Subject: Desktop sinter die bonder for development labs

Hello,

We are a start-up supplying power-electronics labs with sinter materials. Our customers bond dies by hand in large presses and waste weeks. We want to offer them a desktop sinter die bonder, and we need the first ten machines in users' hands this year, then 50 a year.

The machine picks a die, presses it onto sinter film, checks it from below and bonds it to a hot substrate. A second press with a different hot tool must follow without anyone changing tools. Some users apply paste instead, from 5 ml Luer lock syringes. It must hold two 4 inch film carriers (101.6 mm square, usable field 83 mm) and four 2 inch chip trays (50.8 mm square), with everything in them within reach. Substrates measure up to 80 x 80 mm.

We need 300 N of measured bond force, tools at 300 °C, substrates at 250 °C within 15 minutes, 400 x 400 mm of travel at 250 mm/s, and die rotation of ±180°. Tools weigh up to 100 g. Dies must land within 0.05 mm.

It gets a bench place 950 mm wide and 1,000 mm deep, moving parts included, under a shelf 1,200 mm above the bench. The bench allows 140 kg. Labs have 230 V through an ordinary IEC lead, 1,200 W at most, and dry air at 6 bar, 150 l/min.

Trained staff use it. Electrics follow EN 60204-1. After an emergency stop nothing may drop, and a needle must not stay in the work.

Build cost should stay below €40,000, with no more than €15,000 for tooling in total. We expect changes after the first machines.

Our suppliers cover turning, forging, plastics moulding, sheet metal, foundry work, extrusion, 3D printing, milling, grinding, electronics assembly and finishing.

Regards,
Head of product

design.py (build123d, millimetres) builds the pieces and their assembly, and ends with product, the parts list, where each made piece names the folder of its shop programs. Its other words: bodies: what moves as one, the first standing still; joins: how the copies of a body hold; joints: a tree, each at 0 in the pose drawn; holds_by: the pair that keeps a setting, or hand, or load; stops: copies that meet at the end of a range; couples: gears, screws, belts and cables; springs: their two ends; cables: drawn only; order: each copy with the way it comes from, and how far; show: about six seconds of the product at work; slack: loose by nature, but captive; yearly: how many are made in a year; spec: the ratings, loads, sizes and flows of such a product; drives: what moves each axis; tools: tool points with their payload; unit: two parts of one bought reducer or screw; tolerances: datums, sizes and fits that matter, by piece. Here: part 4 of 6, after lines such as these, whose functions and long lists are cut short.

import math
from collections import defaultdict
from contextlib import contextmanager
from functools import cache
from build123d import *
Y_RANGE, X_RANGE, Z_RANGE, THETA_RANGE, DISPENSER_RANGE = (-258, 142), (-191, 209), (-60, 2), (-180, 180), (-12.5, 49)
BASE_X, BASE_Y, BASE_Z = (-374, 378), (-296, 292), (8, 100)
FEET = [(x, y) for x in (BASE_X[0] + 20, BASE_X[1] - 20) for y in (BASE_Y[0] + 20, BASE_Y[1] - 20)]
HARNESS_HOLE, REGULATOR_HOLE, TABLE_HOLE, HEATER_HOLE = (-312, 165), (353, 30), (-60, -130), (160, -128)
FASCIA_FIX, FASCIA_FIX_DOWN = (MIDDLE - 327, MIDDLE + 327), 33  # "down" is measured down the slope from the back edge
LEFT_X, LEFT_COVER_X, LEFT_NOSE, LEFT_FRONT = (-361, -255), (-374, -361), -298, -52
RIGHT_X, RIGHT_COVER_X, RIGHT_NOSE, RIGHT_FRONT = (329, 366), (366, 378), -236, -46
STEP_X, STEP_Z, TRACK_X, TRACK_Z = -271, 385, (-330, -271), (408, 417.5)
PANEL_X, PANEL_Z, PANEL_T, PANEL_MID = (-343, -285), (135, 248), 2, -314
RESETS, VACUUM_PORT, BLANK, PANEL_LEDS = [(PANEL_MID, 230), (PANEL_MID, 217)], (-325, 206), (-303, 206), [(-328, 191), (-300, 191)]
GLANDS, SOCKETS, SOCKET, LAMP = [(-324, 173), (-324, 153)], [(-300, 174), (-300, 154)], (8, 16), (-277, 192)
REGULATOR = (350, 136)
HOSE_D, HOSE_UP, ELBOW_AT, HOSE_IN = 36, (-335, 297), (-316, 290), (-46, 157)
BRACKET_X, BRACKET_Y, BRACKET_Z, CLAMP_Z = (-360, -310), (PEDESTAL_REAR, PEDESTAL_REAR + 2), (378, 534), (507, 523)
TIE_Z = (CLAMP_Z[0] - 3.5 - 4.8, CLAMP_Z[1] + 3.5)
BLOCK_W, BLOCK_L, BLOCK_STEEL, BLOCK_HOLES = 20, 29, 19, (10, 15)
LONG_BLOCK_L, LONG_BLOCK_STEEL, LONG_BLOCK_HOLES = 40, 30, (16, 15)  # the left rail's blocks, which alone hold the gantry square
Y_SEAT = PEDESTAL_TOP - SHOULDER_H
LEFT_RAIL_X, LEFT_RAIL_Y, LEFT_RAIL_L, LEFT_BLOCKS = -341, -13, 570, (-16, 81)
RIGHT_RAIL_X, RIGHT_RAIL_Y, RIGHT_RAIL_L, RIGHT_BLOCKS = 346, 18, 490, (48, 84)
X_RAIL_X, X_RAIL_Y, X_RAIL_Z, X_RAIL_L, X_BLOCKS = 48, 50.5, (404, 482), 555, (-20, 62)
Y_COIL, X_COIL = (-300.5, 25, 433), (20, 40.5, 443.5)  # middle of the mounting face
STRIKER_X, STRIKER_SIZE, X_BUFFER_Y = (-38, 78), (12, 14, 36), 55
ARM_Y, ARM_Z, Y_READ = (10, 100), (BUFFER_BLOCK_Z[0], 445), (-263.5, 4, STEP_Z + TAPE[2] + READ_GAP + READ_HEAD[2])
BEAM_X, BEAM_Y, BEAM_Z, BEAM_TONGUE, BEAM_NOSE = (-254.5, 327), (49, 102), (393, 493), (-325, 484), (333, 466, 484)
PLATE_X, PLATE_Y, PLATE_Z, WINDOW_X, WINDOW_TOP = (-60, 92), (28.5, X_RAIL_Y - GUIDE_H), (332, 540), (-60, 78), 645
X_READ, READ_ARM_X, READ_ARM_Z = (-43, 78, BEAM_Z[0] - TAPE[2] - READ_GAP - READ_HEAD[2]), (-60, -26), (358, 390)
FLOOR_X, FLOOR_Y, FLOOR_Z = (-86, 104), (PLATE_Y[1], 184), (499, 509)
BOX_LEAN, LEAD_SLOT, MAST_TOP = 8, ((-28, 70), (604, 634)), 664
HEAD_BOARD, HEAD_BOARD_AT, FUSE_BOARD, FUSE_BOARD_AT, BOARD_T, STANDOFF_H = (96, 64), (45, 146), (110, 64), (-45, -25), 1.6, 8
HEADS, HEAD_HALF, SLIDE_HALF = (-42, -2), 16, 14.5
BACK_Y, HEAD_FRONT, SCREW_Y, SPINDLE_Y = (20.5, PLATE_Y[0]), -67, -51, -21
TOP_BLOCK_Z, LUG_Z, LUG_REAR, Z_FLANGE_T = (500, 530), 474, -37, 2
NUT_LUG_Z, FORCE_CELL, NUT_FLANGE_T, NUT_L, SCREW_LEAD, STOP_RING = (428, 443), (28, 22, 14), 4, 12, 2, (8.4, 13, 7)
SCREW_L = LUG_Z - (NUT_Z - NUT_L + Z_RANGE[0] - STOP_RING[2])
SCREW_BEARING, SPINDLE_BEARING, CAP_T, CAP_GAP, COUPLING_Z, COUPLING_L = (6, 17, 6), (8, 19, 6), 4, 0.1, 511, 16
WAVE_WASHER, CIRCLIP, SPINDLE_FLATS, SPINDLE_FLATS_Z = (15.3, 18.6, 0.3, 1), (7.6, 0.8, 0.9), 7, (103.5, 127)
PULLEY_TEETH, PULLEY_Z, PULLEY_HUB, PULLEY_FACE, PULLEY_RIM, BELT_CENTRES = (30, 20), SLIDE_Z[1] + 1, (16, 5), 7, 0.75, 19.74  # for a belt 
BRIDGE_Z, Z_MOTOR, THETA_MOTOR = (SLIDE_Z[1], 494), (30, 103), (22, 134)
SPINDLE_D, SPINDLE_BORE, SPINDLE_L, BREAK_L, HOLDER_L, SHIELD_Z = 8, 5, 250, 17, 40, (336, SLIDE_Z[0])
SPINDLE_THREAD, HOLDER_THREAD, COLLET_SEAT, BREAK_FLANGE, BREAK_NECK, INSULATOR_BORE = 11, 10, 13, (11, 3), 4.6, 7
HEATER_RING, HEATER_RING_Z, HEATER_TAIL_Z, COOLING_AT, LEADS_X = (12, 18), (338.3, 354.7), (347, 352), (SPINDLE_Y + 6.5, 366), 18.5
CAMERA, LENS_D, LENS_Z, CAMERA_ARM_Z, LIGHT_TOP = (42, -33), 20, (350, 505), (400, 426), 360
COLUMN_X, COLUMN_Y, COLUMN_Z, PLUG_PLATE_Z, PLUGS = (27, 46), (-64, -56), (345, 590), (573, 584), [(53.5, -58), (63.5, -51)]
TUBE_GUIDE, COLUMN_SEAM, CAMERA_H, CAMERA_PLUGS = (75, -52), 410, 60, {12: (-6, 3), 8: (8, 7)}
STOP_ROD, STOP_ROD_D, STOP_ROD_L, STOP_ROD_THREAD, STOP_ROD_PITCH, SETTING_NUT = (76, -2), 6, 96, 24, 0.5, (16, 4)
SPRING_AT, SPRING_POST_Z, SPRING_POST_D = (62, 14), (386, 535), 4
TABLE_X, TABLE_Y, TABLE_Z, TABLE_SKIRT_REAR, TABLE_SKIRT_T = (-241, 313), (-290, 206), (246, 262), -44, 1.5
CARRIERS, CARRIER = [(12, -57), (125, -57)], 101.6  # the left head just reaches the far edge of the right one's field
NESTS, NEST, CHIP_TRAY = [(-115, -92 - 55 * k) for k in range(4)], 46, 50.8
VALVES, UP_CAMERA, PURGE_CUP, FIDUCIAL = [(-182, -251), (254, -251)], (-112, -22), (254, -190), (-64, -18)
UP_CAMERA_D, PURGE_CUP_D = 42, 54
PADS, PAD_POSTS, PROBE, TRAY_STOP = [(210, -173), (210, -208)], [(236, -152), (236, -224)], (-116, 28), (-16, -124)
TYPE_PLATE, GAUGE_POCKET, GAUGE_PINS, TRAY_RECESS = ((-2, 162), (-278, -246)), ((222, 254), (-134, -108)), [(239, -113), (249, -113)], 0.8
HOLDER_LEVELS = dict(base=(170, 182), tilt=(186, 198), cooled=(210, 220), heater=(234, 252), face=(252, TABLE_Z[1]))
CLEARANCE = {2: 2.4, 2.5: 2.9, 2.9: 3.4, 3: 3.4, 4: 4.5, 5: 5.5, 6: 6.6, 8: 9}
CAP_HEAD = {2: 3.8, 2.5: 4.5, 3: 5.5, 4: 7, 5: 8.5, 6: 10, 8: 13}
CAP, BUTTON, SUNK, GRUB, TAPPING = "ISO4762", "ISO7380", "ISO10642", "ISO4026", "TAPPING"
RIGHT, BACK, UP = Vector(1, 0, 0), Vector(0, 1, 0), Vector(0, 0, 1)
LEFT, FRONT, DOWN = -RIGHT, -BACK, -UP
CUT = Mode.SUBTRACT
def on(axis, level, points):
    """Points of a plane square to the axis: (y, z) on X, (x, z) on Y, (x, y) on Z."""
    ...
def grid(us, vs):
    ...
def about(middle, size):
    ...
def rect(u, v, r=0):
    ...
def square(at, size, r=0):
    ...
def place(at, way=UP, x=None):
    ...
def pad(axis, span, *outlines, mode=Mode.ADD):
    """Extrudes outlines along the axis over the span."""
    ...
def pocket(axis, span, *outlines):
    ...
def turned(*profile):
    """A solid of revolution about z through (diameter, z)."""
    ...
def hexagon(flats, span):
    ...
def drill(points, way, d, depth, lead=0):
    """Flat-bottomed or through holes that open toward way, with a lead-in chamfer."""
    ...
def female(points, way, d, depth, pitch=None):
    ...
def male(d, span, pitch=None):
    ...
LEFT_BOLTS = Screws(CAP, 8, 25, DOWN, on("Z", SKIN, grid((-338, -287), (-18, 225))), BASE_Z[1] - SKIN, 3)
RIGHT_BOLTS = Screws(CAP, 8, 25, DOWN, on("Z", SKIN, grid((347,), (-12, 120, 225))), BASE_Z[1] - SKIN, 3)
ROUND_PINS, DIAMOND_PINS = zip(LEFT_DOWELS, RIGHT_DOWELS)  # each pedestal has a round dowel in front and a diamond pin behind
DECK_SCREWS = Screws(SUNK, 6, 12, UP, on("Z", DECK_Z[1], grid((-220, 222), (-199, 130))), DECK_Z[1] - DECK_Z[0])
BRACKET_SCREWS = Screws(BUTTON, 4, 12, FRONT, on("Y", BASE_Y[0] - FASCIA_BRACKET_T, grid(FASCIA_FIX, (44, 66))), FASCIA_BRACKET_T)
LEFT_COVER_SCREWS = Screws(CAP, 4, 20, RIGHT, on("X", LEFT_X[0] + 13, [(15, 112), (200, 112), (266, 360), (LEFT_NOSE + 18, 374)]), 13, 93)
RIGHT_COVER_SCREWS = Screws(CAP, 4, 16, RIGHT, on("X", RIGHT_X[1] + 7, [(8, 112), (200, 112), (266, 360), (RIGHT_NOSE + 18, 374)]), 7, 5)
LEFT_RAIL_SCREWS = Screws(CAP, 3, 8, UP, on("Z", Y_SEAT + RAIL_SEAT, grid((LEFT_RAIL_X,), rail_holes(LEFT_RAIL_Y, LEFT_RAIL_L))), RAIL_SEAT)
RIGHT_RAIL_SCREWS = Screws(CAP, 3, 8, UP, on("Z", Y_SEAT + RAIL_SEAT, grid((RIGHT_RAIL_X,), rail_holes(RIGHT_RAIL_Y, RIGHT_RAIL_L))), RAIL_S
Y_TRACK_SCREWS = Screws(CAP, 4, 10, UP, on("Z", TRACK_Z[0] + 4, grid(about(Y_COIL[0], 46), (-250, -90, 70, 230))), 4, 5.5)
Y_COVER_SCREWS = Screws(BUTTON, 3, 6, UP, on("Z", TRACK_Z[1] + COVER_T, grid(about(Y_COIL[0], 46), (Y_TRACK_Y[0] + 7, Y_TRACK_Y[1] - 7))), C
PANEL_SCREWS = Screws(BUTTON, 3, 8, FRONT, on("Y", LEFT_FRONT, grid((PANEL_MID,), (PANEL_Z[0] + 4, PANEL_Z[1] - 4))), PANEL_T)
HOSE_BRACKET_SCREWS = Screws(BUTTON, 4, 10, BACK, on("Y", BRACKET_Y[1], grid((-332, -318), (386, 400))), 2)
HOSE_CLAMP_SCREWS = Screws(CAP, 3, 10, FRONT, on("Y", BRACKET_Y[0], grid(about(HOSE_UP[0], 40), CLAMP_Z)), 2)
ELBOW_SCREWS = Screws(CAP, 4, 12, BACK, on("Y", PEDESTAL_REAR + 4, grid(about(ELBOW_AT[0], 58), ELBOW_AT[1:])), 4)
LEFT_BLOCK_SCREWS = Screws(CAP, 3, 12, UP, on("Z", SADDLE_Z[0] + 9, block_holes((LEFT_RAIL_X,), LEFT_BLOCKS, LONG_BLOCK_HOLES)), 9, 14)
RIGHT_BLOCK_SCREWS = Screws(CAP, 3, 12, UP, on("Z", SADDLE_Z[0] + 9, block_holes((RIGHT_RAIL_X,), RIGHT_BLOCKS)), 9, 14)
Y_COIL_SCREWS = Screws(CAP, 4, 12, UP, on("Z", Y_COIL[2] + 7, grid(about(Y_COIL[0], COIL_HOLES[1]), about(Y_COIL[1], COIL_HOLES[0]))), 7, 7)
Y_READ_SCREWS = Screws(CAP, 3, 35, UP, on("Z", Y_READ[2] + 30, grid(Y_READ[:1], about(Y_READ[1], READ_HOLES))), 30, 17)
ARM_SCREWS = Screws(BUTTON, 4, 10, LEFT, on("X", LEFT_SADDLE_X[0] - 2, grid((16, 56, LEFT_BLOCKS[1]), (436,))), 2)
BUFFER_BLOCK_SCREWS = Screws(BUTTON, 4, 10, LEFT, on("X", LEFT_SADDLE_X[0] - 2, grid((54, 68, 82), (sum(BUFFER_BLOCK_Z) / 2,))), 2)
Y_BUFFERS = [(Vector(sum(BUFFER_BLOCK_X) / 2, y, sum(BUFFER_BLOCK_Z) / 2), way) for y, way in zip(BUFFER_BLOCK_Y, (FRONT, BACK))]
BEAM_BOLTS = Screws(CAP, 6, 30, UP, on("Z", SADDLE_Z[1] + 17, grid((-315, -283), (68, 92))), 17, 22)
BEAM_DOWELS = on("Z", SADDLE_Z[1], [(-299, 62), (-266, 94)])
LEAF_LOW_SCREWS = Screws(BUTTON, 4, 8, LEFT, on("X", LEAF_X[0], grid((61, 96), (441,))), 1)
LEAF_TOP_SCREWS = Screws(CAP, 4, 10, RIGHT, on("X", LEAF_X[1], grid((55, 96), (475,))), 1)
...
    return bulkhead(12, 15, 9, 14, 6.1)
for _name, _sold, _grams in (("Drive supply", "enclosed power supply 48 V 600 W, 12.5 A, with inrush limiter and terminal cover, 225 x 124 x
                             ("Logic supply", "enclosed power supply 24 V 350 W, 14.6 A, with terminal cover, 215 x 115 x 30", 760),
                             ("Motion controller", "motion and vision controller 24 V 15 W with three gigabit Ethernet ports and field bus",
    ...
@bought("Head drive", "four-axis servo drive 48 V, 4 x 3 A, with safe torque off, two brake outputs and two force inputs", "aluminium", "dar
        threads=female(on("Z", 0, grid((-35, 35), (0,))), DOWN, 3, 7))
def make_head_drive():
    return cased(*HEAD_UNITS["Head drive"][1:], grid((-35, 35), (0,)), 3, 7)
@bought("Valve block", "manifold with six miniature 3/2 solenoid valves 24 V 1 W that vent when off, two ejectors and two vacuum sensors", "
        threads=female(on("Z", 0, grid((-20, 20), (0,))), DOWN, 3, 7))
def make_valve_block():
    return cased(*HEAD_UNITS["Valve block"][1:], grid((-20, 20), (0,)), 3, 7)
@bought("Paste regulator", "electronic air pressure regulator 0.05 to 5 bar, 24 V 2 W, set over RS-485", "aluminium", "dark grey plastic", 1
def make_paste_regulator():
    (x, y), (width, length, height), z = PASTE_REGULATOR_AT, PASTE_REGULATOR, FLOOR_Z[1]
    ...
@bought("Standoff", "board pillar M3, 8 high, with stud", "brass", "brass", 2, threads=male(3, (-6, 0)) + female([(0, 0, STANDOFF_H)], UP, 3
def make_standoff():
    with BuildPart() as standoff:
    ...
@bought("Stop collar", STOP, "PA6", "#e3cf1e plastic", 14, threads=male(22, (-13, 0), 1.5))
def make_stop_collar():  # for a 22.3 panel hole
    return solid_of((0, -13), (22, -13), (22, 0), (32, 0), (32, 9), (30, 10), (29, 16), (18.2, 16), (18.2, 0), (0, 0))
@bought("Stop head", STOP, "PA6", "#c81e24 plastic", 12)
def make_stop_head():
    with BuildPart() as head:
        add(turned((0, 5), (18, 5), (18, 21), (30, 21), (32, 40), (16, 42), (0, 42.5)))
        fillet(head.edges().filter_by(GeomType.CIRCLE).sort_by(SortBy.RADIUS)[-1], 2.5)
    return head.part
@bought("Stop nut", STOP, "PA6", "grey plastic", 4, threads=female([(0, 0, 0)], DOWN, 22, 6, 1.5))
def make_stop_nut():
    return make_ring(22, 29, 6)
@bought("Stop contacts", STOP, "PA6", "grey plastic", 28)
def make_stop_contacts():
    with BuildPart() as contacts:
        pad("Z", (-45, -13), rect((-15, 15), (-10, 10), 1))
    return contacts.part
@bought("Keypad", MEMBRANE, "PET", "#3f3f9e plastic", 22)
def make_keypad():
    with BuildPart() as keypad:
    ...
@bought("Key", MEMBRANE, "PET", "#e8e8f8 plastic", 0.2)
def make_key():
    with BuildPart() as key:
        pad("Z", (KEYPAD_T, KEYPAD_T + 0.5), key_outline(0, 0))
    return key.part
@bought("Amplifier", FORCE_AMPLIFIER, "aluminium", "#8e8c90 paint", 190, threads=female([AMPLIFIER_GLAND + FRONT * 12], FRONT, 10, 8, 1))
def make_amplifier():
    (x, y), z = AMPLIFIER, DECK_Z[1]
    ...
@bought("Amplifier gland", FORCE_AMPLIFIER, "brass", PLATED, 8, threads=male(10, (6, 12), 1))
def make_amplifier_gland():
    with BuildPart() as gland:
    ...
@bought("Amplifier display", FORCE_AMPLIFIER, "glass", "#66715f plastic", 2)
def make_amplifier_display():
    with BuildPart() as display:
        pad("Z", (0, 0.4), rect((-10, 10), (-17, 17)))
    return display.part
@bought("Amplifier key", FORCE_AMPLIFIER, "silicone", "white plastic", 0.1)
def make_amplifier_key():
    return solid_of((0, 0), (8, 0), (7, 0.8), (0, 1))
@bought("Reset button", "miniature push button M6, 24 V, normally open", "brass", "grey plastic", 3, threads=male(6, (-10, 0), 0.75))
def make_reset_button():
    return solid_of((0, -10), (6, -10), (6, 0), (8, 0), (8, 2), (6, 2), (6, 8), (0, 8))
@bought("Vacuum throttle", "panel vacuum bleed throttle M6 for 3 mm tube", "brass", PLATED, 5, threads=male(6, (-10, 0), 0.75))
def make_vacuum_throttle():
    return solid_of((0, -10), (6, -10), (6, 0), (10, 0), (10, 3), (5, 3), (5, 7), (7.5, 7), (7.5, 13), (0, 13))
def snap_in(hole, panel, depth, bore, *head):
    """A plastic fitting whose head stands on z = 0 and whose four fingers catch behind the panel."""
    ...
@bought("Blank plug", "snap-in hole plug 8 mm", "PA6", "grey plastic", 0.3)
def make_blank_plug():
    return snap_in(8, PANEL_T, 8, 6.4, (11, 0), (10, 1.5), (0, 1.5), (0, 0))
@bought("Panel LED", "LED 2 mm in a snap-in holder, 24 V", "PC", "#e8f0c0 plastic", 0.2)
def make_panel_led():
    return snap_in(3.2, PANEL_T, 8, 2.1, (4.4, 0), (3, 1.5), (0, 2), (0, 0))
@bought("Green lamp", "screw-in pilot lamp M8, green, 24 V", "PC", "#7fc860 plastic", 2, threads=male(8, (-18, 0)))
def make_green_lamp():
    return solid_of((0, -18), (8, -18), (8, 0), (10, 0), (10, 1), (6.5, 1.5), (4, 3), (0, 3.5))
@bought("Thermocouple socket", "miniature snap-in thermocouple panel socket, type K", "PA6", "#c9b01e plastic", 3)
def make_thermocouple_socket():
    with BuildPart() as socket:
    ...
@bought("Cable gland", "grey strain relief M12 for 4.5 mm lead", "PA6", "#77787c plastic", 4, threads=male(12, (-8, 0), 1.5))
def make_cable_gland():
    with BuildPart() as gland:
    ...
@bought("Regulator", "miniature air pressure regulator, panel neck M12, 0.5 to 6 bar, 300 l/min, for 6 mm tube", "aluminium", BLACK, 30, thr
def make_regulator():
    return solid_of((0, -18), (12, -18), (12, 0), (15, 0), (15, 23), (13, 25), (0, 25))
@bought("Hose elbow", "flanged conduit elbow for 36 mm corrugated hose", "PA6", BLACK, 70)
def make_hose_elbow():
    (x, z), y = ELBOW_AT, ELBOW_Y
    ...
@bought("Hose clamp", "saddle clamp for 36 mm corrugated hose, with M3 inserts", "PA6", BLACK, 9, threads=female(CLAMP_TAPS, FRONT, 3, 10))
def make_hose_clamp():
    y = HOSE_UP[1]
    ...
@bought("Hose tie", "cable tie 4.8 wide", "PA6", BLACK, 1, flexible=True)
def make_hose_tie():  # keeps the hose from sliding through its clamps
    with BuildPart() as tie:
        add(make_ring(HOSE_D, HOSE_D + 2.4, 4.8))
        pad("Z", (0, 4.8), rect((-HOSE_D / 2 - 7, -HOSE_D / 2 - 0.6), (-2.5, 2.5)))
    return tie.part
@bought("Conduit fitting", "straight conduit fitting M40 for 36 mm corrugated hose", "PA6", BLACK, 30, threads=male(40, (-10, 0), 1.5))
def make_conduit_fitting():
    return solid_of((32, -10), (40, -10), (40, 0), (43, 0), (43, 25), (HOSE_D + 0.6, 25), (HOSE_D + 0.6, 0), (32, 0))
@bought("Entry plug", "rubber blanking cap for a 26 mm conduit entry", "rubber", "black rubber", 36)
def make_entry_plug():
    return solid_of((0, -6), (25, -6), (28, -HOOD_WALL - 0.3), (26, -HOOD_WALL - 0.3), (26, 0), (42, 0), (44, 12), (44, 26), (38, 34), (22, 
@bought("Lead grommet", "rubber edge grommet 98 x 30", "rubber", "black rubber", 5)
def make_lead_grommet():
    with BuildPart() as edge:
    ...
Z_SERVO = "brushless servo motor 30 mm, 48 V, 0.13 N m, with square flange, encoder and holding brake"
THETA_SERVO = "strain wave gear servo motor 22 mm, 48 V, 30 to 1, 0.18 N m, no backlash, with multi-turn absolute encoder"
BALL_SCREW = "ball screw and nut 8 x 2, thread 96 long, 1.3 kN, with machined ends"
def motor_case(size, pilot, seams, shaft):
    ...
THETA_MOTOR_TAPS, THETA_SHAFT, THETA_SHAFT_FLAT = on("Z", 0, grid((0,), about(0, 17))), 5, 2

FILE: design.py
@bought("Z motor", Z_SERVO, "steel", "#1c1c1c paint", 350)
def make_z_motor():
    with BuildPart() as motor:
        pad("Z", (0, Z_FLANGE_T), square((0, 0), 2 * HEAD_HALF, 2))
        drill(on("Z", Z_FLANGE_T, Z_MOTOR_HOLES), UP, CLEARANCE[2.5], Z_FLANGE_T)
        drill([(0, 0, Z_FLANGE_T)], UP, 4.1, Z_FLANGE_T)
        add(motor_case(Z_MOTOR, 13.97, (27, 92), 4))
    return motor.part


@bought("Z motor shaft", Z_SERVO, "steel", "ground steel", 2.3)
def make_z_motor_shaft():
    return solid_of((0, -11), (4, -11), (4, 12.4), (0, 12.4))


@bought("Theta motor", THETA_SERVO, "steel", "#1c1c1c paint", 210, threads=female(THETA_MOTOR_TAPS, DOWN, 2, 5))
def make_theta_motor():
    with BuildPart() as motor:
        add(motor_case(THETA_MOTOR, 9.97, (58, 126), THETA_SHAFT))
        drill(THETA_MOTOR_TAPS, DOWN, 2, 5)
    return motor.part


@bought("Theta motor shaft", THETA_SERVO, "steel", "ground steel", 4.5)
def make_theta_motor_shaft():
    with BuildPart() as shaft:
        add(turned((0, -18.5), (THETA_SHAFT, -18.5), (THETA_SHAFT, 12.4), (0, 12.4)))
        pocket("Z", (-18.5, -5), rect((THETA_SHAFT_FLAT, THETA_SHAFT), (-3, 3)))
    return shaft.part


# GT2 pulleys and belt, whose teeth are left off
BELT_PITCH, BELT_W, BELT_T, BELT_SUNK = 2, 6, 0.63, 0.254
PULLEY_D, PULLEY_SCREW_Z = [BELT_PITCH * teeth / math.pi - 2 * BELT_SUNK for teeth in PULLEY_TEETH], PULLEY_HUB[1] / 2
PULLEY_TAP = Vector(PULLEY_HUB[0] / 2, 0, PULLEY_SCREW_Z)


def pulley(d, rim, bore):
    (hub, z0), z1 = PULLEY_HUB, PULLEY_HUB[1] + PULLEY_RIM + PULLEY_FACE
    with BuildPart() as wheel:
        add(turned((bore, 0), (hub, 0), (hub, z0), *([(rim, z0)] if rim > hub else []), (rim, z0 + PULLEY_RIM), (d, z0 + PULLEY_RIM), (d, z1), (rim, z1), (rim, z1 + PULLEY_RIM), (bore, z1 + PULLEY_RIM)))
        drill([PULLEY_TAP], RIGHT, 3, hub / 2)
    return wheel.part


@bought("Spindle pulley", "timing pulley GT2, 30 teeth, for a 6 mm belt, bore 8", "aluminium", NATURAL, 7, threads=female([PULLEY_TAP], RIGHT, 3, 4))
def make_spindle_pulley():
    return pulley(PULLEY_D[0], 22, SPINDLE_D)


@bought("Motor pulley", "timing pulley GT2, 20 teeth, for a 6 mm belt, bore 5", "aluminium", NATURAL, 5, threads=female([PULLEY_TAP], RIGHT, 3, 5.5))
def make_motor_pulley():
    return pulley(PULLEY_D[1], 16, THETA_SHAFT)


@bought("Theta belt", "timing belt GT2, 6 wide, endless, 90 long, glass cord", "rubber", "black rubber", 0.7, flexible=True)
def make_theta_belt():
    large, small = [d / 2 for d in PULLEY_D]
    sin = (large - small) / BELT_CENTRES
    cos = math.sqrt(1 - sin * sin)
    with BuildPart() as belt:
        with BuildSketch():
            for grow, mode in ((BELT_T, Mode.ADD), (0, CUT)):
                a, b = large + grow, small + grow
                with BuildLine():
                    ThreePointArc((-a * cos, a * sin), (0, -a), (a * cos, a * sin))
                    Line((a * cos, a * sin), (b * cos, BELT_CENTRES + b * sin))
                    ThreePointArc((b * cos, BELT_CENTRES + b * sin), (0, BELT_CENTRES + b), (-b * cos, BELT_CENTRES + b * sin))
                    Line((-b * cos, BELT_CENTRES + b * sin), (-a * cos, a * sin))
                make_face(mode=mode)
        extrude(amount=BELT_W, dir=UP)
    return belt.part


@bought("Wave washer", "wave washer 18.6 x 15.3 x 0.3, free height 1.9, 43 N at a height of 1", "spring steel", "blackened steel", 0.2, flexible=True)
def make_wave_washer():  # preloads the spindle's bearings
    bore, d, t, height = WAVE_WASHER
    rim = lambda r: Edge.make_spline([(r * math.cos(a), r * math.sin(a), (height - t) * (1 + math.cos(3 * a)) / 2) for a in map(math.radians, range(0, 360, 10))], periodic=True)
    with BuildPart() as washer:
        extrude(Face.make_surface_from_curves(rim(bore / 2), rim(d / 2)), amount=t, dir=UP)
    return washer.part


@bought("Circlip", "external circlip DIN 471, 8 x 0.8", "spring steel", "blackened steel", 0.2, flexible=True)
def make_circlip():
    floor, t, _ = CIRCLIP
    with BuildPart() as clip:
        with BuildSketch():
            with Locations((0, 0.3)):
                Circle(floor / 2 + 1.2)
            with Locations((0, -4.6)):
                RectangleRounded(6.6, 4.4, 1)
            Circle(floor / 2, mode=CUT)
            with Locations((0, -5)):
                Rectangle(1.8, 6, mode=CUT)
            with Locations((-2.1, -5.4), (2.1, -5.4)):
                Circle(0.6, mode=CUT)
        extrude(amount=t)
    return clip.part


COUPLING_TAPS = on("X", -6, grid((0,), (3, COUPLING_L - 3)))


@bought("Coupling", "set screw bellows coupling 12 x 16, bores 4 and 4, 0.5 N m", "aluminium", NATURAL, 4, threads=female(COUPLING_TAPS, LEFT, 3, 4))
def make_coupling():
    with BuildPart() as coupling:
        add(turned((4, 0), (12, 0), (12, 6), (9.5, 6), (9.5, COUPLING_L - 6), (12, COUPLING_L - 6), (12, COUPLING_L), (4, COUPLING_L)))
        drill(COUPLING_TAPS, LEFT, 3, 6)
    return coupling.part


@bought("Ball screw", BALL_SCREW, "bearing steel", "bright steel", 44, threads=male(8, (-SCREW_L, 0), SCREW_LEAD) + male(6, (12, 30), 0.75) + female([(0, 0, -SCREW_L)], DOWN, 4, 9))
def make_ball_screw():  # its shoulder is z = 0
    return solid_of((0, 9 - SCREW_L), (4, 9 - SCREW_L), (4, -SCREW_L), (7.2, -SCREW_L), (8, 0.4 - SCREW_L), (8, 0), (6, 0), (6, 30), (4, 30), (4, 44), (0, 44))


@bought("Ball nut", BALL_SCREW, "bearing steel", "grey steel", 19, threads=female([(0, 0, NUT_FLANGE_T)], UP, 8, NUT_L + NUT_FLANGE_T, SCREW_LEAD))
def make_ball_nut():
    with BuildPart() as nut:
        add(turned((8, -NUT_L), (13, -NUT_L), (13.98, 0.5 - NUT_L), (13.98, 0), (27, 0), (27, NUT_FLANGE_T), (8, NUT_FLANGE_T)))
        pad("Z", (-NUT_L, NUT_FLANGE_T), rect((-14, 14), (-8, 8)), mode=Mode.INTERSECT)
        drill(on("Z", 0, NUT_HOLES), DOWN, CLEARANCE[3], NUT_FLANGE_T)
    return nut.part


FORCE_CELL_TAPS = [(on("Z", 0, NUT_HOLES), DOWN, 3, 6.5), (on("Z", FORCE_CELL[2], NUT_HOLES), UP, 3, 5.5)]


@bought("Force cell", "through-hole force sensor 28 x 22 x 14, 500 N both ways, safe to 1500 N, resolves 0.05 N, with amplifier 24 V", STAINLESS, "stainless steel", 38,
        threads=[thread for taps in FORCE_CELL_TAPS for thread in female(*taps)])
def make_force_cell():  # between ball nut and slide, it feels the tool touch down and holds the bond force
    width, depth, height = FORCE_CELL
    with BuildPart() as cell:
        pad("Z", (0, height), rect(about(0, width), about(0, depth), 2))
        drill([(0, 0, height)], UP, 14.5, height, 0.3)
        for taps in FORCE_CELL_TAPS:
            drill(*taps)
    return cell.part


@bought("Stop ring", "polyurethane damping ring 13 x 8.4 x 7, 90 Shore A", "rubber", "black rubber", 0.7)
def make_stop_ring():
    return make_ring(*STOP_RING)


@bought("Large washer", "washer ISO 7093 for M4, 4.3 x 12 x 1", STAINLESS, "stainless steel", 0.8)
def make_large_washer():
    return make_ring(4.3, 12, 1)


@bought("Lock nut", "round self-locking shaft nut M6 x 0.75", "steel", "blackened steel", 2, threads=female([(0, 0, 0)], DOWN, 6, 6, 0.75))
def make_lock_nut():
    return solid_of((6, 0), (8.1, 0), (8.1, 0.5), (10, 0.5), (10, 6), (6, 6))


@bought("Home sensor", "inductive proximity sensor 5 x 6 x 20, 24 V", "PBT", BLACK, 3)
def make_home_sensor():
    with BuildPart() as sensor:
        pad("Y", (BACK_Y[0] - 6, BACK_Y[0]), rect(about(HOME_AT[0], 5), about(HOME_AT[1], 20)))
        HOME_SCREWS.clear()
    return sensor.part


@bought("Ring heater", "ceramic ring heater 24 V 100 W, graphite-lined bore 12, with fixing tab, type K thermocouple, thermal cut-out and plug", "ceramic", "white ceramic", 12)
def make_ring_heater():  # it stands still, and the tool holder turns in it
    (bore, d), (z0, z1), y = HEATER_RING, HEATER_RING_Z, SPINDLE_Y
    with BuildPart() as heater:
        add(Pos(0, y, z0) * make_ring(bore, d, z1 - z0))
        pad("Z", HEATER_TAIL_Z, rect((d / 2 - 1, SLIDE_HALF), about(y, 4)), rect((SLIDE_HALF, SLIDE_HALF + 1), (y - 2.5, y + 11)))
        pad("Z", (HEATER_TAIL_Z[0], z1), rect((SLIDE_HALF + 1, LEADS_X + 2.5), about(y, 5), 1))
        HEATER_TAB_SCREW.clear()
    return heater.part


@bought("Insulator", "steatite sleeve 11 x 7 x 14, faces ground", "ceramic", "white ceramic", 2)
def make_insulator():  # carries the bond force; with the tie inside it 44 K/W, so 5 W reach the spindle
    return make_ring(INSULATOR_BORE, BREAK_FLANGE[0], BREAK_L - BREAK_FLANGE[1])


@bought("Cooling elbow", "barb elbow M3 for 3 mm tube, with 0.5 mm orifice", "brass", PLATED, 1, threads=male(3, (-3, 0)))
def make_cooling_elbow():
    out = LEADS_X - SLIDE_HALF
    with BuildPart() as elbow:
        add(turned((0, -3), (3, -3), (3, 0), (5, 0), (5, out + 2.5), (0, out + 2.5)))
        add(place((0, 0, out), BACK) * turned((0, 0), (2, 0), (2, 5), (2.6, 5), (1.8, 8), (0, 8)))
        drill([(0, 0, -3)], DOWN, 0.5, out + 3)
        drill([(0, 8, out)], BACK, 1.2, 8.6)
    return elbow.part


@bought("Collet", "die collet of hardened 440C stainless steel, 6 mm shank with a flat", "stainless steel 440C", "dark grey steel", 4)
def make_collet():
    with BuildPart() as collet:
        pad("Z", (0, COLLET_SLOT[1]), square((0, 0), COLLET_SLOT[0] - 0.15))
        pad("Z", (-2, 0), square((0, 0), 6))
        add(turned((0, 3), (5.98, 3), (5.98, 11.5), (5, 12), (0, 12)))
        pocket("X", (-3, 3), rect((-3, -COLLET_FLAT), about(COLLET_SCREW_Z, 3.6)))  # the set screw stands in it, so the collet cannot drop
        drill([(0, 0, 12)], UP, 1.2, 14)
    return collet.part


ROTARY_UNION, UNION_TOP = "miniature rotary union M6 for vacuum, on ball bearings, for 4.5 mm tube", 36


@bought("Union rotor", ROTARY_UNION, "brass", "chrome", 5, threads=male(6, (-8, 0)))
def make_union_rotor():
    with BuildPart() as rotor:
        add(turned((3, -8), (6, -8), (6, 0), (9.5, 0), (9.5, 9), (5, 9), (5, 17), (7, 17), (7, 19), (3, 19)))
        pocket("Y", (-5, 5), *[rect((side * 4, side * 5), (1, 7)) for side in (-1, 1)])  # spanner flats
    return rotor.part


@bought("Union body", ROTARY_UNION, "brass", "chrome", 7)
def make_union_body():
    return solid_of((5.1, 9.1), (8, 9.1), (8, 13), (9.5, 13), (9.5, 27), (8, 29), (8, UNION_TOP), (4.6, UNION_TOP), (4.6, 24), (3, 24), (3, 19.1), (7.1, 19.1), (7.1, 16.9), (5.1, 16.9))


# ---- camera and dispenser
@bought("Lens", "telecentric lens, 20 mm barrel, C-mount", "aluminium", ANODISED, 110, threads=male(25.4, (LENS_Z[1], LENS_Z[1] + 4), 0.794))
def make_lens():  # C-mount, 1 inch x 32
    z0, z1 = LENS_Z
    return solid_of((0, z0 + 6), (17, z0 + 6), (17, z0), (LENS_D - 0.04, z0), (LENS_D - 0.04, CAMERA_ARM_Z[1]), (24, CAMERA_ARM_Z[1]), (24, z1 - 12), (28, z1 - 10), (28, z1), (25.4, z1), (25.4, z1 + 4), (0, z1 + 4))


CAMERA_SOCKETS = [([(*at, CAMERA_H)], UP, d, 6) for d, at in CAMERA_PLUGS.items()]


@bought("Camera", "gigabit Ethernet camera 29 x 29, 1280 x 1024, C-mount, M12 data socket, M8 socket for trigger and 24 V 3 W", "aluminium", "#c9c9c4 paint", 90,
        threads=female([(0, 0, 0)], DOWN, 25.4, 6, 0.794) + [thread for socket in CAMERA_SOCKETS for thread in female(*socket, 1)])
def make_camera():
    with BuildPart() as camera:
        pad("Z", (0, CAMERA_H), square((0, 0), 29, 1.5))
        drill([(0, 0, 0)], DOWN, 25.4, 6)
        for socket in CAMERA_SOCKETS:
            drill(*socket)
    return camera.part


CAMERA_PLUG_H = 37
bought("Data plug", "moulded plug M12, X-coded, eight poles, on a gigabit Ethernet cable", "PU", BLACK, 14, threads=male(12, (-5, 0), 1))
bought("Trigger plug", "moulded plug M8, three poles", "PU", BLACK, 6, threads=male(8, (-5, 0), 1))


def make_camera_plug(d):
    return solid_of((0, -5), (d, -5), (d, 0), (d + 2.5, 0), (d + 2.5, 10), (d + 1, 11), (d + 1, 26), (d - 3, CAMERA_PLUG_H), (0, CAMERA_PLUG_H))


LIGHT_WAY = RIGHT.rotate(Axis.Z, -60)
LIGHT_TAP = LIGHT_WAY * 22 + DOWN * 5


@bought("Ring light", "LED ring light 44 mm, 24 V 3 W, clamps on a 20 mm barrel", "aluminium", ANODISED, 70, threads=female([LIGHT_TAP], LIGHT_WAY, 3, 12))
def make_ring_light():
    seat = LENS_Z[0] - LIGHT_TOP
    with BuildPart() as light:
        add(turned((14, seat), (LENS_D, seat), (LENS_D, 0), (42, 0), (44, -1), (44, -39), (43, -40), (38, -40), (14, -20)))
        drill([LIGHT_TAP], LIGHT_WAY, 3, 14)
    return light.part


@bought("Tool socket", "push-pull circular panel socket M8, six poles", "brass", "chrome", 14, threads=male(8, (-11, 0)))
def make_tool_socket():
    return solid_of((0, -3), (6, -3), (6, -11), (8, -11), (8, 0), (9.5, 0), (9.5, 14), (8.5, 14), (8.5, 16), (9.5, 16), (9.5, 26), (7, 30), (7, 41), (0, 41))


@bought("Tube bush", "snap-in bush for a 7 mm hole", "PA6", BLACK, 0.3)
def make_tube_bush():
    return snap_in(7, PLUG_PLATE_Z[1] - PLUG_PLATE_Z[0], 14, 5, (8.5, 0), (8.5, 0.8), (5, 0.8))


@bought("Tool plug", "push-pull circular plug, six poles", "brass", "chrome", 10)
def make_tool_plug():
    ribs = [p for k in range(6) for p in ((10.5, -2 - 3 * k), (10.5, -4 - 3 * k), (9.5, -4.5 - 3 * k))]
    return solid_of((0, 7), (5.4, 7), (6.04, 6.5), (6.04, 0), (9.5, 0), *ribs, (9.5, -28), (8, -32), (0, -32))


AIR_CYLINDER, CYLINDER_L, CYLINDER_PORTS = "round air cylinder 10 x 65, magnetic piston, 47 N at 6 bar", 102, (8, 94)


@bought("Cylinder", AIR_CYLINDER, STAINLESS, "stainless steel", 42, threads=male(12, (-12, 0), 1.25) + female(on("X", 7.5, grid((0,), CYLINDER_PORTS)), RIGHT, 5, 4.5))
def make_cylinder():  # ISO 6432
    top = CYLINDER_L
    with BuildPart() as barrel:
        add(turned((4.1, -12), (12, -12), (12, 0), (15, 0), (15, 14), (11.3, 14), (11.3, top - 14), (15, top - 14), (15, top), (0, top), (0, 86), (10, 86), (10, 15), (4.1, 15)))
        drill(on("X", 7.5, grid((0,), CYLINDER_PORTS)), RIGHT, 5, 4.5)
    return barrel.part


ROD_L = 106


@bought("Cylinder rod", AIR_CYLINDER, STAINLESS, "chrome", 14, threads=male(4, (0, 16)))
def make_cylinder_rod():
    return solid_of((0, 0), (3.2, 0), (4, 0.4), (4, ROD_L + 2), (9.9, ROD_L + 2), (9.9, ROD_L + 8), (0, ROD_L + 8))


@bought("Throttle elbow", "push-in elbow throttle M5 for 4 mm tube", "brass", "chrome", 7, threads=male(5, (-4, 0)))
def make_throttle_elbow():
    with BuildPart() as elbow:
        add(turned((0, -4), (5, -4), (5, 0), (8, 0), (8, 11), (4, 11), (4, 14), (9, 14), (9, 17), (0, 17)))
        add(place((0, 0, 6), BACK) * turned((0, 0), (7.5, 0), (7.5, 16), (4.1, 16), (4.1, 8), (0, 8)))
    return elbow.part


@bought("Reed switch", "clip-on cylinder reed switch 24 V", "PA6", BLACK, 6)
def make_reed_switch():
    with BuildPart() as switch:
        pad("Z", (0, 26), rect((-7, 9), (-11, 2)))
        drill([(0, 0, 26)], UP, 11.3, 26)
    return switch.part


@bought("Setting nut", "flat knurled nut M6 x 0.5, 16 x 4", STAINLESS, "stainless steel", 5, threads=female([(0, 0, 0)], DOWN, STOP_ROD_D, SETTING_NUT[1], STOP_ROD_PITCH))
def make_setting_nut():  # two are locked against each other
    return make_ring(STOP_ROD_D, *SETTING_NUT)


SPRING_POSTS = {"Short spring post": DISPENSER_SLIDE_X[0] - SPRING_AT[0], "Long spring post": PLATE_Y[0] - SPRING_AT[1]}  # out to the eye
for _name, _eye in SPRING_POSTS.items():
    bought(_name, f"tension spring post M3, with an eye {_eye:g} from its shoulder", STAINLESS, "stainless steel", 1.5, threads=male(3, (-5, 0)))


def make_spring_post(eye):
    with BuildPart() as post:
        add(turned((0, -5), (2.4, -5), (3, -4.7), (3, 0), (SPRING_POST_D, 0), (SPRING_POST_D, eye + 4), (0, eye + 4)))
        drill([(0, SPRING_POST_D, eye)], BACK, 1.5, 2 * SPRING_POST_D)
    return post.part


SYRINGE_L, LUER_CONE = 69.5, ((4, -10), (4.6, 0))


@bought("Syringe", "dispensing syringe 5 cc with Luer lock", "PP", "#dcdcdc plastic", 4)
def make_syringe():  # ISO 80369-7: a 6 % cone in a collar, whose thread is drawn at its root
    with BuildPart() as syringe:
        add(turned((2, LUER_CONE[0][1]), *LUER_CONE, (8, 0), (8, -LUER_L), (LUER_D, -LUER_L), (LUER_D, 0), (SYRINGE_D, 5), (SYRINGE_D, SYRINGE_L), (12, SYRINGE_L), (12, 6), (2, 1.5)))
        pad("Z", (SYRINGE_L, SYRINGE_L + 2), rect((-15, 15), (-8, 8), 5))
        drill([(0, 0, SYRINGE_L + 2)], UP, 12, 2)
    return syringe.part


@bought("Syringe adapter", "air adapter for 5 cc syringes, with O-ring", "POM", "#ecd52c plastic", 6)
def make_syringe_adapter():
    with BuildPart() as adapter:
        pad("Z", (0, 4), [(-20, -5, 2), (0, -10, 12), (20, -5, 2), (20, 5, 2), (0, 10, 12), (-20, 5, 2)])
        pad("Y", (-5, 5), *[[(side * x, z) for x, z in ((15.8, 0), (20, 0), (20, -4.4), (11, -4.4), (11, -2.1), (15.8, -2.1))] for side in (-1, 1)])  # its claws turn under the flange
        add(turned((0, -16), (11, -16), (12.08, -15), (12.08, 2), (10.5, 4), (10, 15), (4.5, 16), (4.5, 31), (0, 31)))
        drill([(0, 0, 31)], UP, 2.5, 47)
    return adapter.part


@bought("Needle", "Luer lock dispensing needle 0.8 mm", STAINLESS, "stainless steel", 1)
def make_needle():  # drawn where it sits on the syringe's cone
    return solid_of((0.4, -NEEDLE_L), (0.9, -NEEDLE_L), (0.9, -23.5), (2, -22.5), (5.6, -12), (6, -4.5), (7.8, -4.5), (7.8, -3), (4.38, -3), (3.9, -11), (0.4, -19))

@bought("Thumb screw", "knurled thumb screw M3 x 6", STAINLESS, "stainless steel", 3, threads=male(3, (0, 6)))
def make_thumb_screw():  # its tip is z = 0
    return solid_of((0, 0), (2.4, 0), (3, 0.3), (3, 6), (6, 6), (6, 8), (10, 8), (10, 11.5), (9, 12), (0, 12))


# ---- table fittings
def tray(size, rim, height, floor, recess=0):
    with BuildPart() as part:
        pad("Z", (0, 2), square((0, 0), size, 3))
        pad("Z", (2, height), square((0, 0), rim, 1))
        pocket("Z", (floor, height), square((0, 0), rim - 7, 1))
        drill([(0, 0, floor)], UP, 2, 0.3)
        if recess:  # by which such trays stack, and a nest locates them
            pocket("Z", (0, recess), square((0, 0), NEST + 0.3, 1))
    return part.part


@bought("Film carrier", "4 inch carrier tray, conductive", "PC", "#232323 plastic", 35, prop=True)
def make_film_carrier():  # 101.6 square
    return tray(CARRIER, 90, 8.5, 4.5)


@bought("Chip tray", "2 inch chip tray, conductive", "PC", "#2c2c2c plastic", 8, prop=True)
def make_chip_tray():  # 50.8 square
    return tray(CHIP_TRAY, 46, 4, 3.6, TRAY_RECESS)


HAND_VALVE = "rotary hand valve 3/2 for vacuum, quarter turn with detents, panel neck M12"


@bought("Hand valve", HAND_VALVE, "aluminium", BLACK, 60, threads=male(12, (0, 16), 1.5))
def make_hand_valve():
    return solid_of((0, -34), (26, -34), (26, 0), (12, 0), (12, 16), (6.1, 16), (6.1, 0), (0, 0))


@bought("Valve spindle", HAND_VALVE, "brass", PLATED, 5)
def make_valve_spindle():
    with BuildPart() as spindle:
        add(turned((0, 0), (6, 0), (6, 24), (0, 24)))
        pocket("Z", (16.2, 24), rect((1.5, 3), (-3, 3)))
    return spindle.part


@bought("Valve handle", "push-on lever knob for a 6 mm D shaft, with steel spring insert", "PA6", "#262626 plastic", 5)
def make_valve_handle():
    with BuildPart() as handle:
        add(turned((0, 16.2), (22, 16.2), (22, 18), (14, 21), (0, 21)))
        pad("Y", (-3.5, 3.5), [(-9, 19), (9, 19), (9, 26), (28, 23), (28, 34), (-9, 34)])
        drill([(0, 0, 16.2)], DOWN, 5.92, 7.8)
        pad("Z", (16.2, 24), rect((1.5, 3.2), (-3, 3)))
    return handle.part


@bought("Upward camera", "gigabit Ethernet camera with lens and ring light, 24 V 6 W", "aluminium", ANODISED, 380)
def make_upward_camera():
    z, d = TABLE_Z[0], UP_CAMERA_D - 0.4
    with BuildPart() as camera:
        pad("Z", (z - 5, z), square(UP_CAMERA, 58, 4))
        add(Pos(*UP_CAMERA, z) * turned((0, -75), (28, -75), (28, -24), (d, -20), (d, 14), (d - 4, 14), (22, -6), (0, -6)))
        pad("Z", (z - 120, z - 75), square(UP_CAMERA, 29, 1.5))
        drill([(*UP_CAMERA, z)], UP, 22, 6)
        UP_CAMERA_SCREWS.clear()
    return camera.part


@bought("Purge cup", "disposable purge cup 54 mm", "PP", BLACK, 3)
def make_purge_cup():
    d = PURGE_CUP_D - 0.4
    return solid_of((0, 0), (d, 0), (d, 11.8), (d - 1.6, 11.8), (d - 1.6, 1), (0, 1))


@bought("Fiducial", "glass calibration target in a 38 mm steel mount", STAINLESS, "chrome", 30)
def make_fiducial():
    with BuildPart() as fiducial:
        add(Pos(*FIDUCIAL, TABLE_Z[1] - 5) * turned((0, 0), (37.8, 0), (37.8, 5), (23, 5), (21, 2), (9, 2), (9, 4), (0, 4)))
        FIDUCIAL_SCREWS.clear()
    return fiducial.part


@bought("Drive rivet", "round head grooved pin ISO 8746, 2 x 5", STAINLESS, "stainless steel", 0.2)
def make_drive_rivet():
    return solid_of((0, -5), (1.6, -5), (2.04, -4.5), (2.04, 0), (3.5, 0), (3, 0.8), (1.6, 1.2), (0, 1.3))


@bought("Test pad", "ceramic test pad 30 mm", "ceramic", "#555555 plastic", 5)
def make_test_pad():
    return solid_of((0, 0), (29.8, 0), (29.8, 2), (0, 2))


@bought("Locating pin", "threaded locating pin 6.5 x 9, M3", STAINLESS, "stainless steel", 2, threads=male(3, (-11, -4)))
def make_locating_pin():
    return solid_of((0, -11), (2.4, -11), (3, -10.7), (3, 0), (6.5, 0), (6.5, 4), (4.5, 5), (4.5, 8), (3, 9), (0, 9))


@bought("Rest post", "threaded rest post 13 x 10, M3", STAINLESS, "dark grey steel", 7, threads=male(3, (-8, 0)))
def make_rest_post():
    return solid_of((0, -8), (2.4, -8), (3, -7.7), (3, 0), (13, 0), (13, 8), (11, 10), (0, 10))


@bought("Touch probe", "tool height gauge probe 24 V with lever and 3 mm stroke", STAINLESS, "stainless steel", 60, threads=female(PROBE_SCREWS.mouths, DOWN, 3, 7))
def make_touch_probe():
    (x, y), z = PROBE, TABLE_Z[1]
    with BuildPart() as probe:
        pad("Z", (z, z + 15), rect(about(x, 25), about(y, 52), 1))
        pad("Z", (z + 3, z + 4.5), rect(about(x, 7), (UP_CAMERA[1] + 11, y - 25)), square((x + 2, UP_CAMERA[1] + 11), 10, 4.9))  # its pad ends clear of the camera's field
        add(place((x, y - 26, z + 10), FRONT) * make_screw(CAP, 4, 6))
        screws = on("Z", z + 15, [(x - 4, y - 16), (x + 5, y - 18)])  # those of its lid
        drill(screws, UP, 4.4, 2)
        add([Pos(p + DOWN * 2) * make_screw(CAP, 2, 4) for p in screws])
        drill(PROBE_SCREWS.mouths, DOWN, 3, 7)
    return probe.part


def push_in(bore):
    return solid_of((bore, -5), (5, -5), (5, 0), (9, 0), (9, 13), (4.1, 13), (4.1, 4), (bore, 4))


@bought("Air fitting", "push-in fitting M5 for 4 mm tube, with 0.5 mm orifice", "brass", PLATED, 3, threads=male(5, (-5, 0)))
def make_air_fitting():  # passes 16 l/min of cooling air at 6 bar
    return push_in(0.5)


@bought("Vacuum fitting", "push-in fitting M5 for 4 mm tube, with 0.8 mm orifice", "brass", PLATED, 3, threads=male(5, (-5, 0)))
def make_vacuum_fitting():  # an empty nest leaks only 6 l/min
    return push_in(0.8)


@bought("Vacuum nipple", "stainless nipple M5 for 3 mm PTFE tube", STAINLESS, "stainless steel", 2, threads=male(5, (-5, 0)))
def make_vacuum_nipple():  # long and thin, so that its tube stays cool
    with BuildPart() as nipple:
        hexagon(7, (0, 3))
        add(turned((0, -5), (5, -5), (5, 3), (3.2, 3), (3.2, 13), (4.5, 13), (4.5, 20), (0, 20)))
        drill([(0, 0, 20)], UP, 2.2, 25)
        drill([(0, 0, 20)], UP, 3.1, 6)
    return nipple.part


# ---- heated holder
CELL_H, POST_H = 12, HOLDER_LEVELS["heater"][0] - HOLDER_LEVELS["cooled"][1]


@bought("Load cell", "miniature load cell 20 x 12, 500 N, M4 both ends", STAINLESS, "stainless steel", 22, threads=female([(0, 0, 0)], DOWN, 4, 5.5) + female([(0, 0, CELL_H)], UP, 4, 5.8))
def make_load_cell():
    return solid_of((4, 0), (20, 0), (20, 10), (9, 10), (9, CELL_H), (4, CELL_H), (4, 6.2), (0, 6.2), (0, 5.5), (4, 5.5))


@bought("Ceramic post", "steatite spacer 10 x 4.5 x 14", "ceramic", "white ceramic", 2)
def make_ceramic_post():
    return make_ring(4.5, 10, POST_H)


@bought("Disc spring stack", "stack of six disc springs DIN 2093 A, 12.5 x 6.2 x 0.7, 660 N", "spring steel", "blackened steel", 3)
def make_disc_spring_stack():  # presses with 590 N as fitted
    return solid_of((6.2, 0), *[(12.5 - k % 2, STACK_H * k / 6) for k in range(7)], (6.2, STACK_H))


@bought("Hot spring stack", "stack of five stainless disc springs DIN 2093 A, 8 x 4.2 x 0.4, 210 N, 1.4568, for 300 C", "stainless spring steel", "stainless steel", 0.6)
def make_hot_spring_stack():  # presses the heater block on its post with 145 N as fitted
    return solid_of((4.2, 0), *[(8 - 0.6 * (k % 2), HOT_STACK_H * k / 5) for k in range(6)], (4.2, HOT_STACK_H))


@bought("Cartridge heater", "high-density heating cartridge 8 x 80, 230 V 150 W, glass-silk leads", STAINLESS, "stainless steel", 19)
def make_cartridge_heater():
    return solid_of((0, -CARTRIDGE[1]), (7.97, -CARTRIDGE[1]), (7.97, 0), (0, 0))


@bought("Thermocouple", "sheathed thermocouple type K, 3 x 24", STAINLESS, "stainless steel", 2)
def make_thermocouple():
    return solid_of((0, -24), (2.97, -24), (2.97, 0), (4.5, 0), (4.5, 2), (0, 2))


@bought("Cut-out", "ceramic bimetal disc thermostat with M4 stud, 290 C, opens when hot, hand reset, 10 A", "ceramic", "white ceramic", 7, threads=male(4, (-6, 0)))
def make_cut_out():
    return solid_of((0, -6), (4, -6), (4, 0), (16, 0), (16, 4), (15, 4), (15, 11), (0, 11))


# ======================================================================== putting it together
PLACES, BODIES, JOINS, ORDER = defaultdict(list), defaultdict(list), [], []
OPEN, HERE = [ORDER], Location()
SCREW_NAMES = {CAP: "Cap screw", BUTTON: "Button screw", SUNK: "Countersunk screw", GRUB: "Set screw", TAPPING: "Tapping screw"}


def copy_of(name, body, *places):
    """Names a copy of the piece at each place."""
    names = []
    for at in places or (HERE,):
        PLACES[name].append(at)
        names.append(f"{name}-{len(PLACES[name])}")
    BODIES[body] += names
    return names


def step(names, way, travel):
    OPEN[-1].append({"put": names, "from": list(way), "travel": travel} if way else {"put": names})
    return names


def fit(name, body, way=None, travel=40, at=(HERE,)):
    """One step of the order: copies of one piece that come from way."""
    return step(copy_of(name, body, *at), way, travel)


def last_step(**more):
    OPEN[-1][-1].update(more)

def screw_in(kind, d, length, body, way, places, sink=0):
    size = f"{'' if kind == TAPPING else 'M'}{d}x{length}"
    PIECES[name := f"{SCREW_NAMES[kind]} {size}"] = {"bought": f"{kind} {size}", "finish": "stainless steel"}
    return fit(name, body, way, length + 6 + sink, places)


def fasten(screws, body, shift=HERE):
    return screw_in(screws.kind, screws.d, screws.length, body, screws.way, [shift * place(p, screws.way) for p in screws.seats], screws.sink)


def join(how, copies, others):
    JOINS.extend([a, b, how] for a, b in zip(copies, others if len(others) > 1 else others * len(copies)))


def spots(points, way=UP, x=None):
    return [place(p, way, x) for p in points]


@contextmanager
def bench(name, way, travel):
    """A group that is built aside and then put on as one."""
    OPEN.append([])
    yield
    steps = OPEN.pop()
    OPEN[-1].append({"group": name, "steps": steps})
    step(["@" + name], way, travel)


def fit_sheet(name, body, way, screws, t, at=HERE):
    """A sheet piece; the nuts for its screws are clinched in beforehand."""
    with bench(f"{name.lower()} {len(PLACES[name]) + 1}", way, 40):
        sheet = fit(name, body, at=[at])
        join("press", fit(f"Clinch nut M{screws.d}", body, -screws.way, 10, spots([p - screws.way * t for p in screws.mouths], -screws.way)), sheet)


def guide(rail, blocks, middle, way, along, fixed, moving, screws, shift=HERE, block="Ball block", length=BLOCK_L):
    """A rail with its blocks, which stand at the given distances from its middle."""
    seat = shift * place(middle, way, along)
    names = copy_of(rail, fixed, seat) + copy_of(block, moving, *[seat * Pos(b, 0, 0) for b in blocks])
    step(names, way, 30)
    under = lambda p, b: abs((p - Vector(middle)).dot(along) - b) < (length + CAP_HEAD[3]) / 2
    fasten(screws.only(lambda p: not any(under(p, b) for b in blocks)), fixed, shift)
    side = -1 if sum(blocks) > 0 else 1
    for b in blocks:  # the blocks are pushed along to free the screws under them
        fasten(screws.only(lambda p: under(p, b)), fixed, shift)
        last_step(aside={name: list(along * side * (length + 7)) for name, other in zip(names[1:], blocks) if (other - b) * side >= 0})


def fit_base():
    fit("Base frame", "frame")
    fit("Foot", "frame", DOWN, at=spots(on("Z", BASE_Z[0], FEET)))
    fit("Earth lug", "frame", DOWN, at=spots(FRAME_EARTH.mouths, DOWN, RIGHT))
    fasten(FRAME_EARTH, "frame")
    join("snap", fit("Harness grommet", "frame", UP, at=[Pos(*HARNESS_HOLE, BASE_Z[1])]), ["Base frame-1"])
    fit("Deck plate", "frame", UP)
    fasten(DECK_SCREWS, "frame")
    join("press", fit("Dowel 8", "frame", UP, 30, spots([p + DOWN * 12 for p in ROUND_PINS])), ["Base frame-1"])
    join("press", fit("Diamond pin", "frame", UP, 30, [place(p, UP, (p - mate).cross(UP)) for p, mate in zip(DIAMOND_PINS, ROUND_PINS)]), ["Base frame-1"])  # lands square to the line between the pins
    fit("Fascia bracket", "frame", FRONT, at=[Pos(x, 0, 0) for x in FASCIA_FIX])
    fasten(BRACKET_SCREWS, "frame")


def fit_pedestals():
    panel, behind = lambda points: spots(on("Y", LEFT_FRONT, points), FRONT, RIGHT), lambda points: spots(on("Y", LEFT_FRONT + PANEL_T, points), BACK, RIGHT)
    with bench("left pedestal", UP, 60):
        fit("Left pedestal", "frame")
        with bench("connector panel", FRONT, 30):
            fit("Connector panel", "frame")
            fit("Reset button", "frame", FRONT, at=panel(RESETS))
            fit("Vacuum throttle", "frame", FRONT, at=panel([VACUUM_PORT]))
            fit("Thin nut M6", "frame", BACK, at=behind(RESETS + [VACUUM_PORT]))
            fit("Cable gland", "frame", FRONT, at=panel(GLANDS))
            fit("Panel nut M12", "frame", BACK, at=behind(GLANDS))
            for name, points in (("Blank plug", [BLANK]), ("Panel LED", PANEL_LEDS), ("Thermocouple socket", SOCKETS)):
                join("snap", fit(name, "frame", FRONT, at=panel(points)), ["Connector panel-1"])
        fasten(PANEL_SCREWS, "frame")
        fit("Green lamp", "frame", FRONT, at=panel([LAMP]))
        fit("Hose elbow", "frame", BACK)
        fasten(ELBOW_SCREWS, "frame")
        fit("Hose bracket", "frame", BACK)
        fasten(HOSE_BRACKET_SCREWS, "frame")
        fit("Hose clamp", "frame", BACK, at=[Pos(HOSE_UP[0], 0, z) for z in CLAMP_Z])
        fasten(HOSE_CLAMP_SCREWS, "frame")
    fasten(LEFT_BOLTS, "frame")
    fit("Hose tie", "frame", at=[Pos(*HOSE_UP, z) for z in TIE_Z])
    last_step(in_place="tied")
    with bench("right pedestal", UP, 60):
        fit("Right pedestal", "frame")
        fit("Regulator", "frame", FRONT, at=spots(on("Y", RIGHT_FRONT, [REGULATOR]), FRONT))
    fasten(RIGHT_BOLTS, "frame")
    guide("Left rail", [y - LEFT_RAIL_Y for y in LEFT_BLOCKS], (LEFT_RAIL_X, LEFT_RAIL_Y, Y_SEAT), UP, BACK, "frame", "gantry", LEFT_RAIL_SCREWS, block="Long ball block", length=LONG_BLOCK_L)
    guide("Right rail", [y - RIGHT_RAIL_Y for y in RIGHT_BLOCKS], (RIGHT_RAIL_X, RIGHT_RAIL_Y, Y_SEAT), UP, BACK, "frame", "gantry", RIGHT_RAIL_SCREWS)
    fit("Y magnet track", "frame", UP)
    fasten(Y_TRACK_SCREWS, "frame")
    fit("Y track cover", "frame", UP)
    fasten(Y_COVER_SCREWS, "frame")
    join("glue", fit("Scale tape", "frame", UP, 40, spots([(Y_READ[0], Y_READ[1] + sum(Y_RANGE) / 2, STEP_Z)], UP, BACK)), ["Left pedestal-1"])


def fit_saddles():
    with bench("left saddle", UP, 90):
        fit("Left saddle", "gantry")
        fit("Motor coil", "gantry", DOWN, at=[place(Y_COIL, UP, BACK)])
        fasten(Y_COIL_SCREWS, "gantry")
        fit("Read head spacer", "gantry", DOWN, at=[place(Y_READ, UP, BACK)])
        fit("Read head", "gantry", DOWN, at=[place(Y_READ, UP, BACK)])
        fasten(Y_READ_SCREWS, "gantry")
        fit("Cable arm", "gantry", LEFT)
        fasten(ARM_SCREWS, "gantry")
    fasten(LEFT_BLOCK_SCREWS, "gantry")
    with bench("buffer block", None, 0):
        fit("Buffer block", "gantry")
        for at, way in Y_BUFFERS:
            fit("Tall buffer", "gantry", way, 20, [place(at, way)])
    last_step(path=[list(DOWN * 25), list(LEFT * 50)])
    fasten(BUFFER_BLOCK_SCREWS, "gantry")
    fit("Left side cover", "frame", LEFT)
    fasten(LEFT_COVER_SCREWS, "frame")
    fit("Right side cover", "frame", RIGHT)
    fasten(RIGHT_COVER_SCREWS, "frame")
    with bench("right saddle", UP, 30):
        fit("Right saddle", "gantry")
        fit("Leaf plate", "gantry", LEFT)
        fasten(LEAF_LOW_SCREWS, "gantry")
        join("press", fit("Dowel 4", "gantry", LEFT, 20, spots([p + RIGHT * 8 for p in LEAF_LOW_DOWELS], LEFT)), ["Right saddle-1"])  # reamed together, once the leaf is screwed on square
    fasten(RIGHT_BLOCK_SCREWS, "gantry")


def fit_beam():
    with bench("beam", UP, 110):
        fit("Beam", "gantry")
        for at, way in X_BUFFERS:
            fit("Buffer", "gantry", way, 20, [place(at, way)])
        fit("X magnet track", "gantry", FRONT)
        fasten(X_TRACK_SCREWS, "gantry")
        join("glue", fit("X track cover", "gantry", FRONT), ["X magnet track-1"])
        for z in X_RAIL_Z:
            guide("X rail", [x - X_RAIL_X for x in X_BLOCKS], (X_RAIL_X, X_RAIL_Y, z), FRONT, RIGHT, "gantry", "carriage", X_RAIL_SCREWS.only(lambda p: p.Z == z))
        join("glue", fit("Scale tape", "gantry", DOWN, 20, spots([(X_READ[0] + sum(X_RANGE) / 2, X_READ[1], BEAM_Z[0])], DOWN, RIGHT)), ["Beam-1"])
    fasten(BEAM_BOLTS, "gantry")
    join("press", fit("Dowel 5 long", "gantry", UP, 60, spots([p + DOWN * 12 for p in BEAM_DOWELS])), ["Left saddle-1"])  # reamed together, once X is set square to Y
    fasten(LEAF_TOP_SCREWS, "gantry")
    join("press", fit("Dowel 4", "gantry", RIGHT, 20, spots([p + LEFT * 8 for p in LEAF_TOP_DOWELS], RIGHT)), ["Beam-1"])  # reamed together, once the gantry runs free
    fit("Left end cover", "gantry", UP, 90)
    fasten(LEFT_HOOD_SCREWS, "gantry")
    fit("Right end cover", "gantry", UP, 90)
    fasten(RIGHT_HOOD_SCREWS, "gantry")


def fit_board(name, size, at, z, body):
    fit(name, body, UP, at=[Pos(*at, z)])
    screw_in(CAP, 3, 6, body, UP, spots(on("Z", z + BOARD_T, board_holes(size, at))))


def fit_carriage():
    with bench("carriage", FRONT, 140):
        fit("Carriage plate", "carriage")
        fit("Motor coil", "carriage", BACK, at=[place(X_COIL, FRONT, RIGHT)])
        fasten(X_COIL_SCREWS, "carriage")
        fit("Striker", "carriage", BACK, at=[Pos(x, 0, 0) for x in STRIKER_X])
        fasten(STRIKER_SCREWS, "carriage")
        join("press", fit("Dowel 4", "carriage", BACK, 20, spots([p + FRONT * 5 for p in CARRIAGE_DOWELS], BACK)), ["Carriage plate-1"])
        fit("Read head arm", "carriage", BACK)
        fasten(READ_ARM_SCREWS, "carriage")
        fit("Read head", "carriage", UP, at=[place(X_READ, DOWN, RIGHT)])
        fasten(X_READ_SCREWS, "carriage")
    fasten(X_BLOCK_SCREWS, "carriage")
    fit("Camera holder", "carriage", FRONT)
    fasten(CAMERA_SCREWS, "carriage")


def fit_head_box():
    with bench("head box", BACK, 60):
        fit("Box floor", "carriage")
        for name, at, screws in (("Head drive", HEAD_DRIVE_AT, HEAD_DRIVE_SCREWS), ("Valve block", VALVE_BLOCK_AT, VALVE_BLOCK_SCREWS)):
            fit(name, "carriage", UP, at=[place((*at, FLOOR_Z[1]), UP, RIGHT)])
            fasten(screws, "carriage")
        fit("Paste regulator", "carriage", UP)
        fasten(PASTE_REGULATOR_SCREWS, "carriage")
        fit("Standoff", "carriage", UP, at=spots(on("Z", FLOOR_Z[1], board_holes(HEAD_BOARD, HEAD_BOARD_AT))))
        fit_board("Head board", HEAD_BOARD, HEAD_BOARD_AT, FLOOR_Z[1] + STANDOFF_H, "carriage")
        fit_sheet("Hose mast", "carriage", UP, MAST_SCREWS, 2)
        fasten(MAST_SCREWS, "carriage")
        fit("Conduit fitting", "carriage", UP, at=[Pos(*HOSE_IN, MAST_TOP)])
        fit("Conduit nut", "carriage", DOWN, at=[place((*HOSE_IN, MAST_TOP - 2), DOWN, BACK)])
        fit_sheet("Box front", "carriage", FRONT, BOX_FRONT_SCREWS, 1.5)
        fasten(BOX_FRONT_SCREWS, "carriage")
        for name, at in (("Lead grommet", LEAD_SLOT_AT.location), ("Small grommet", place(CHANNEL_HOLE, BOX_FACE))):
            join("snap", fit(name, "carriage", BOX_FACE, at=[at]), ["Box front-1"])
    fasten(FLOOR_SCREWS, "carriage")
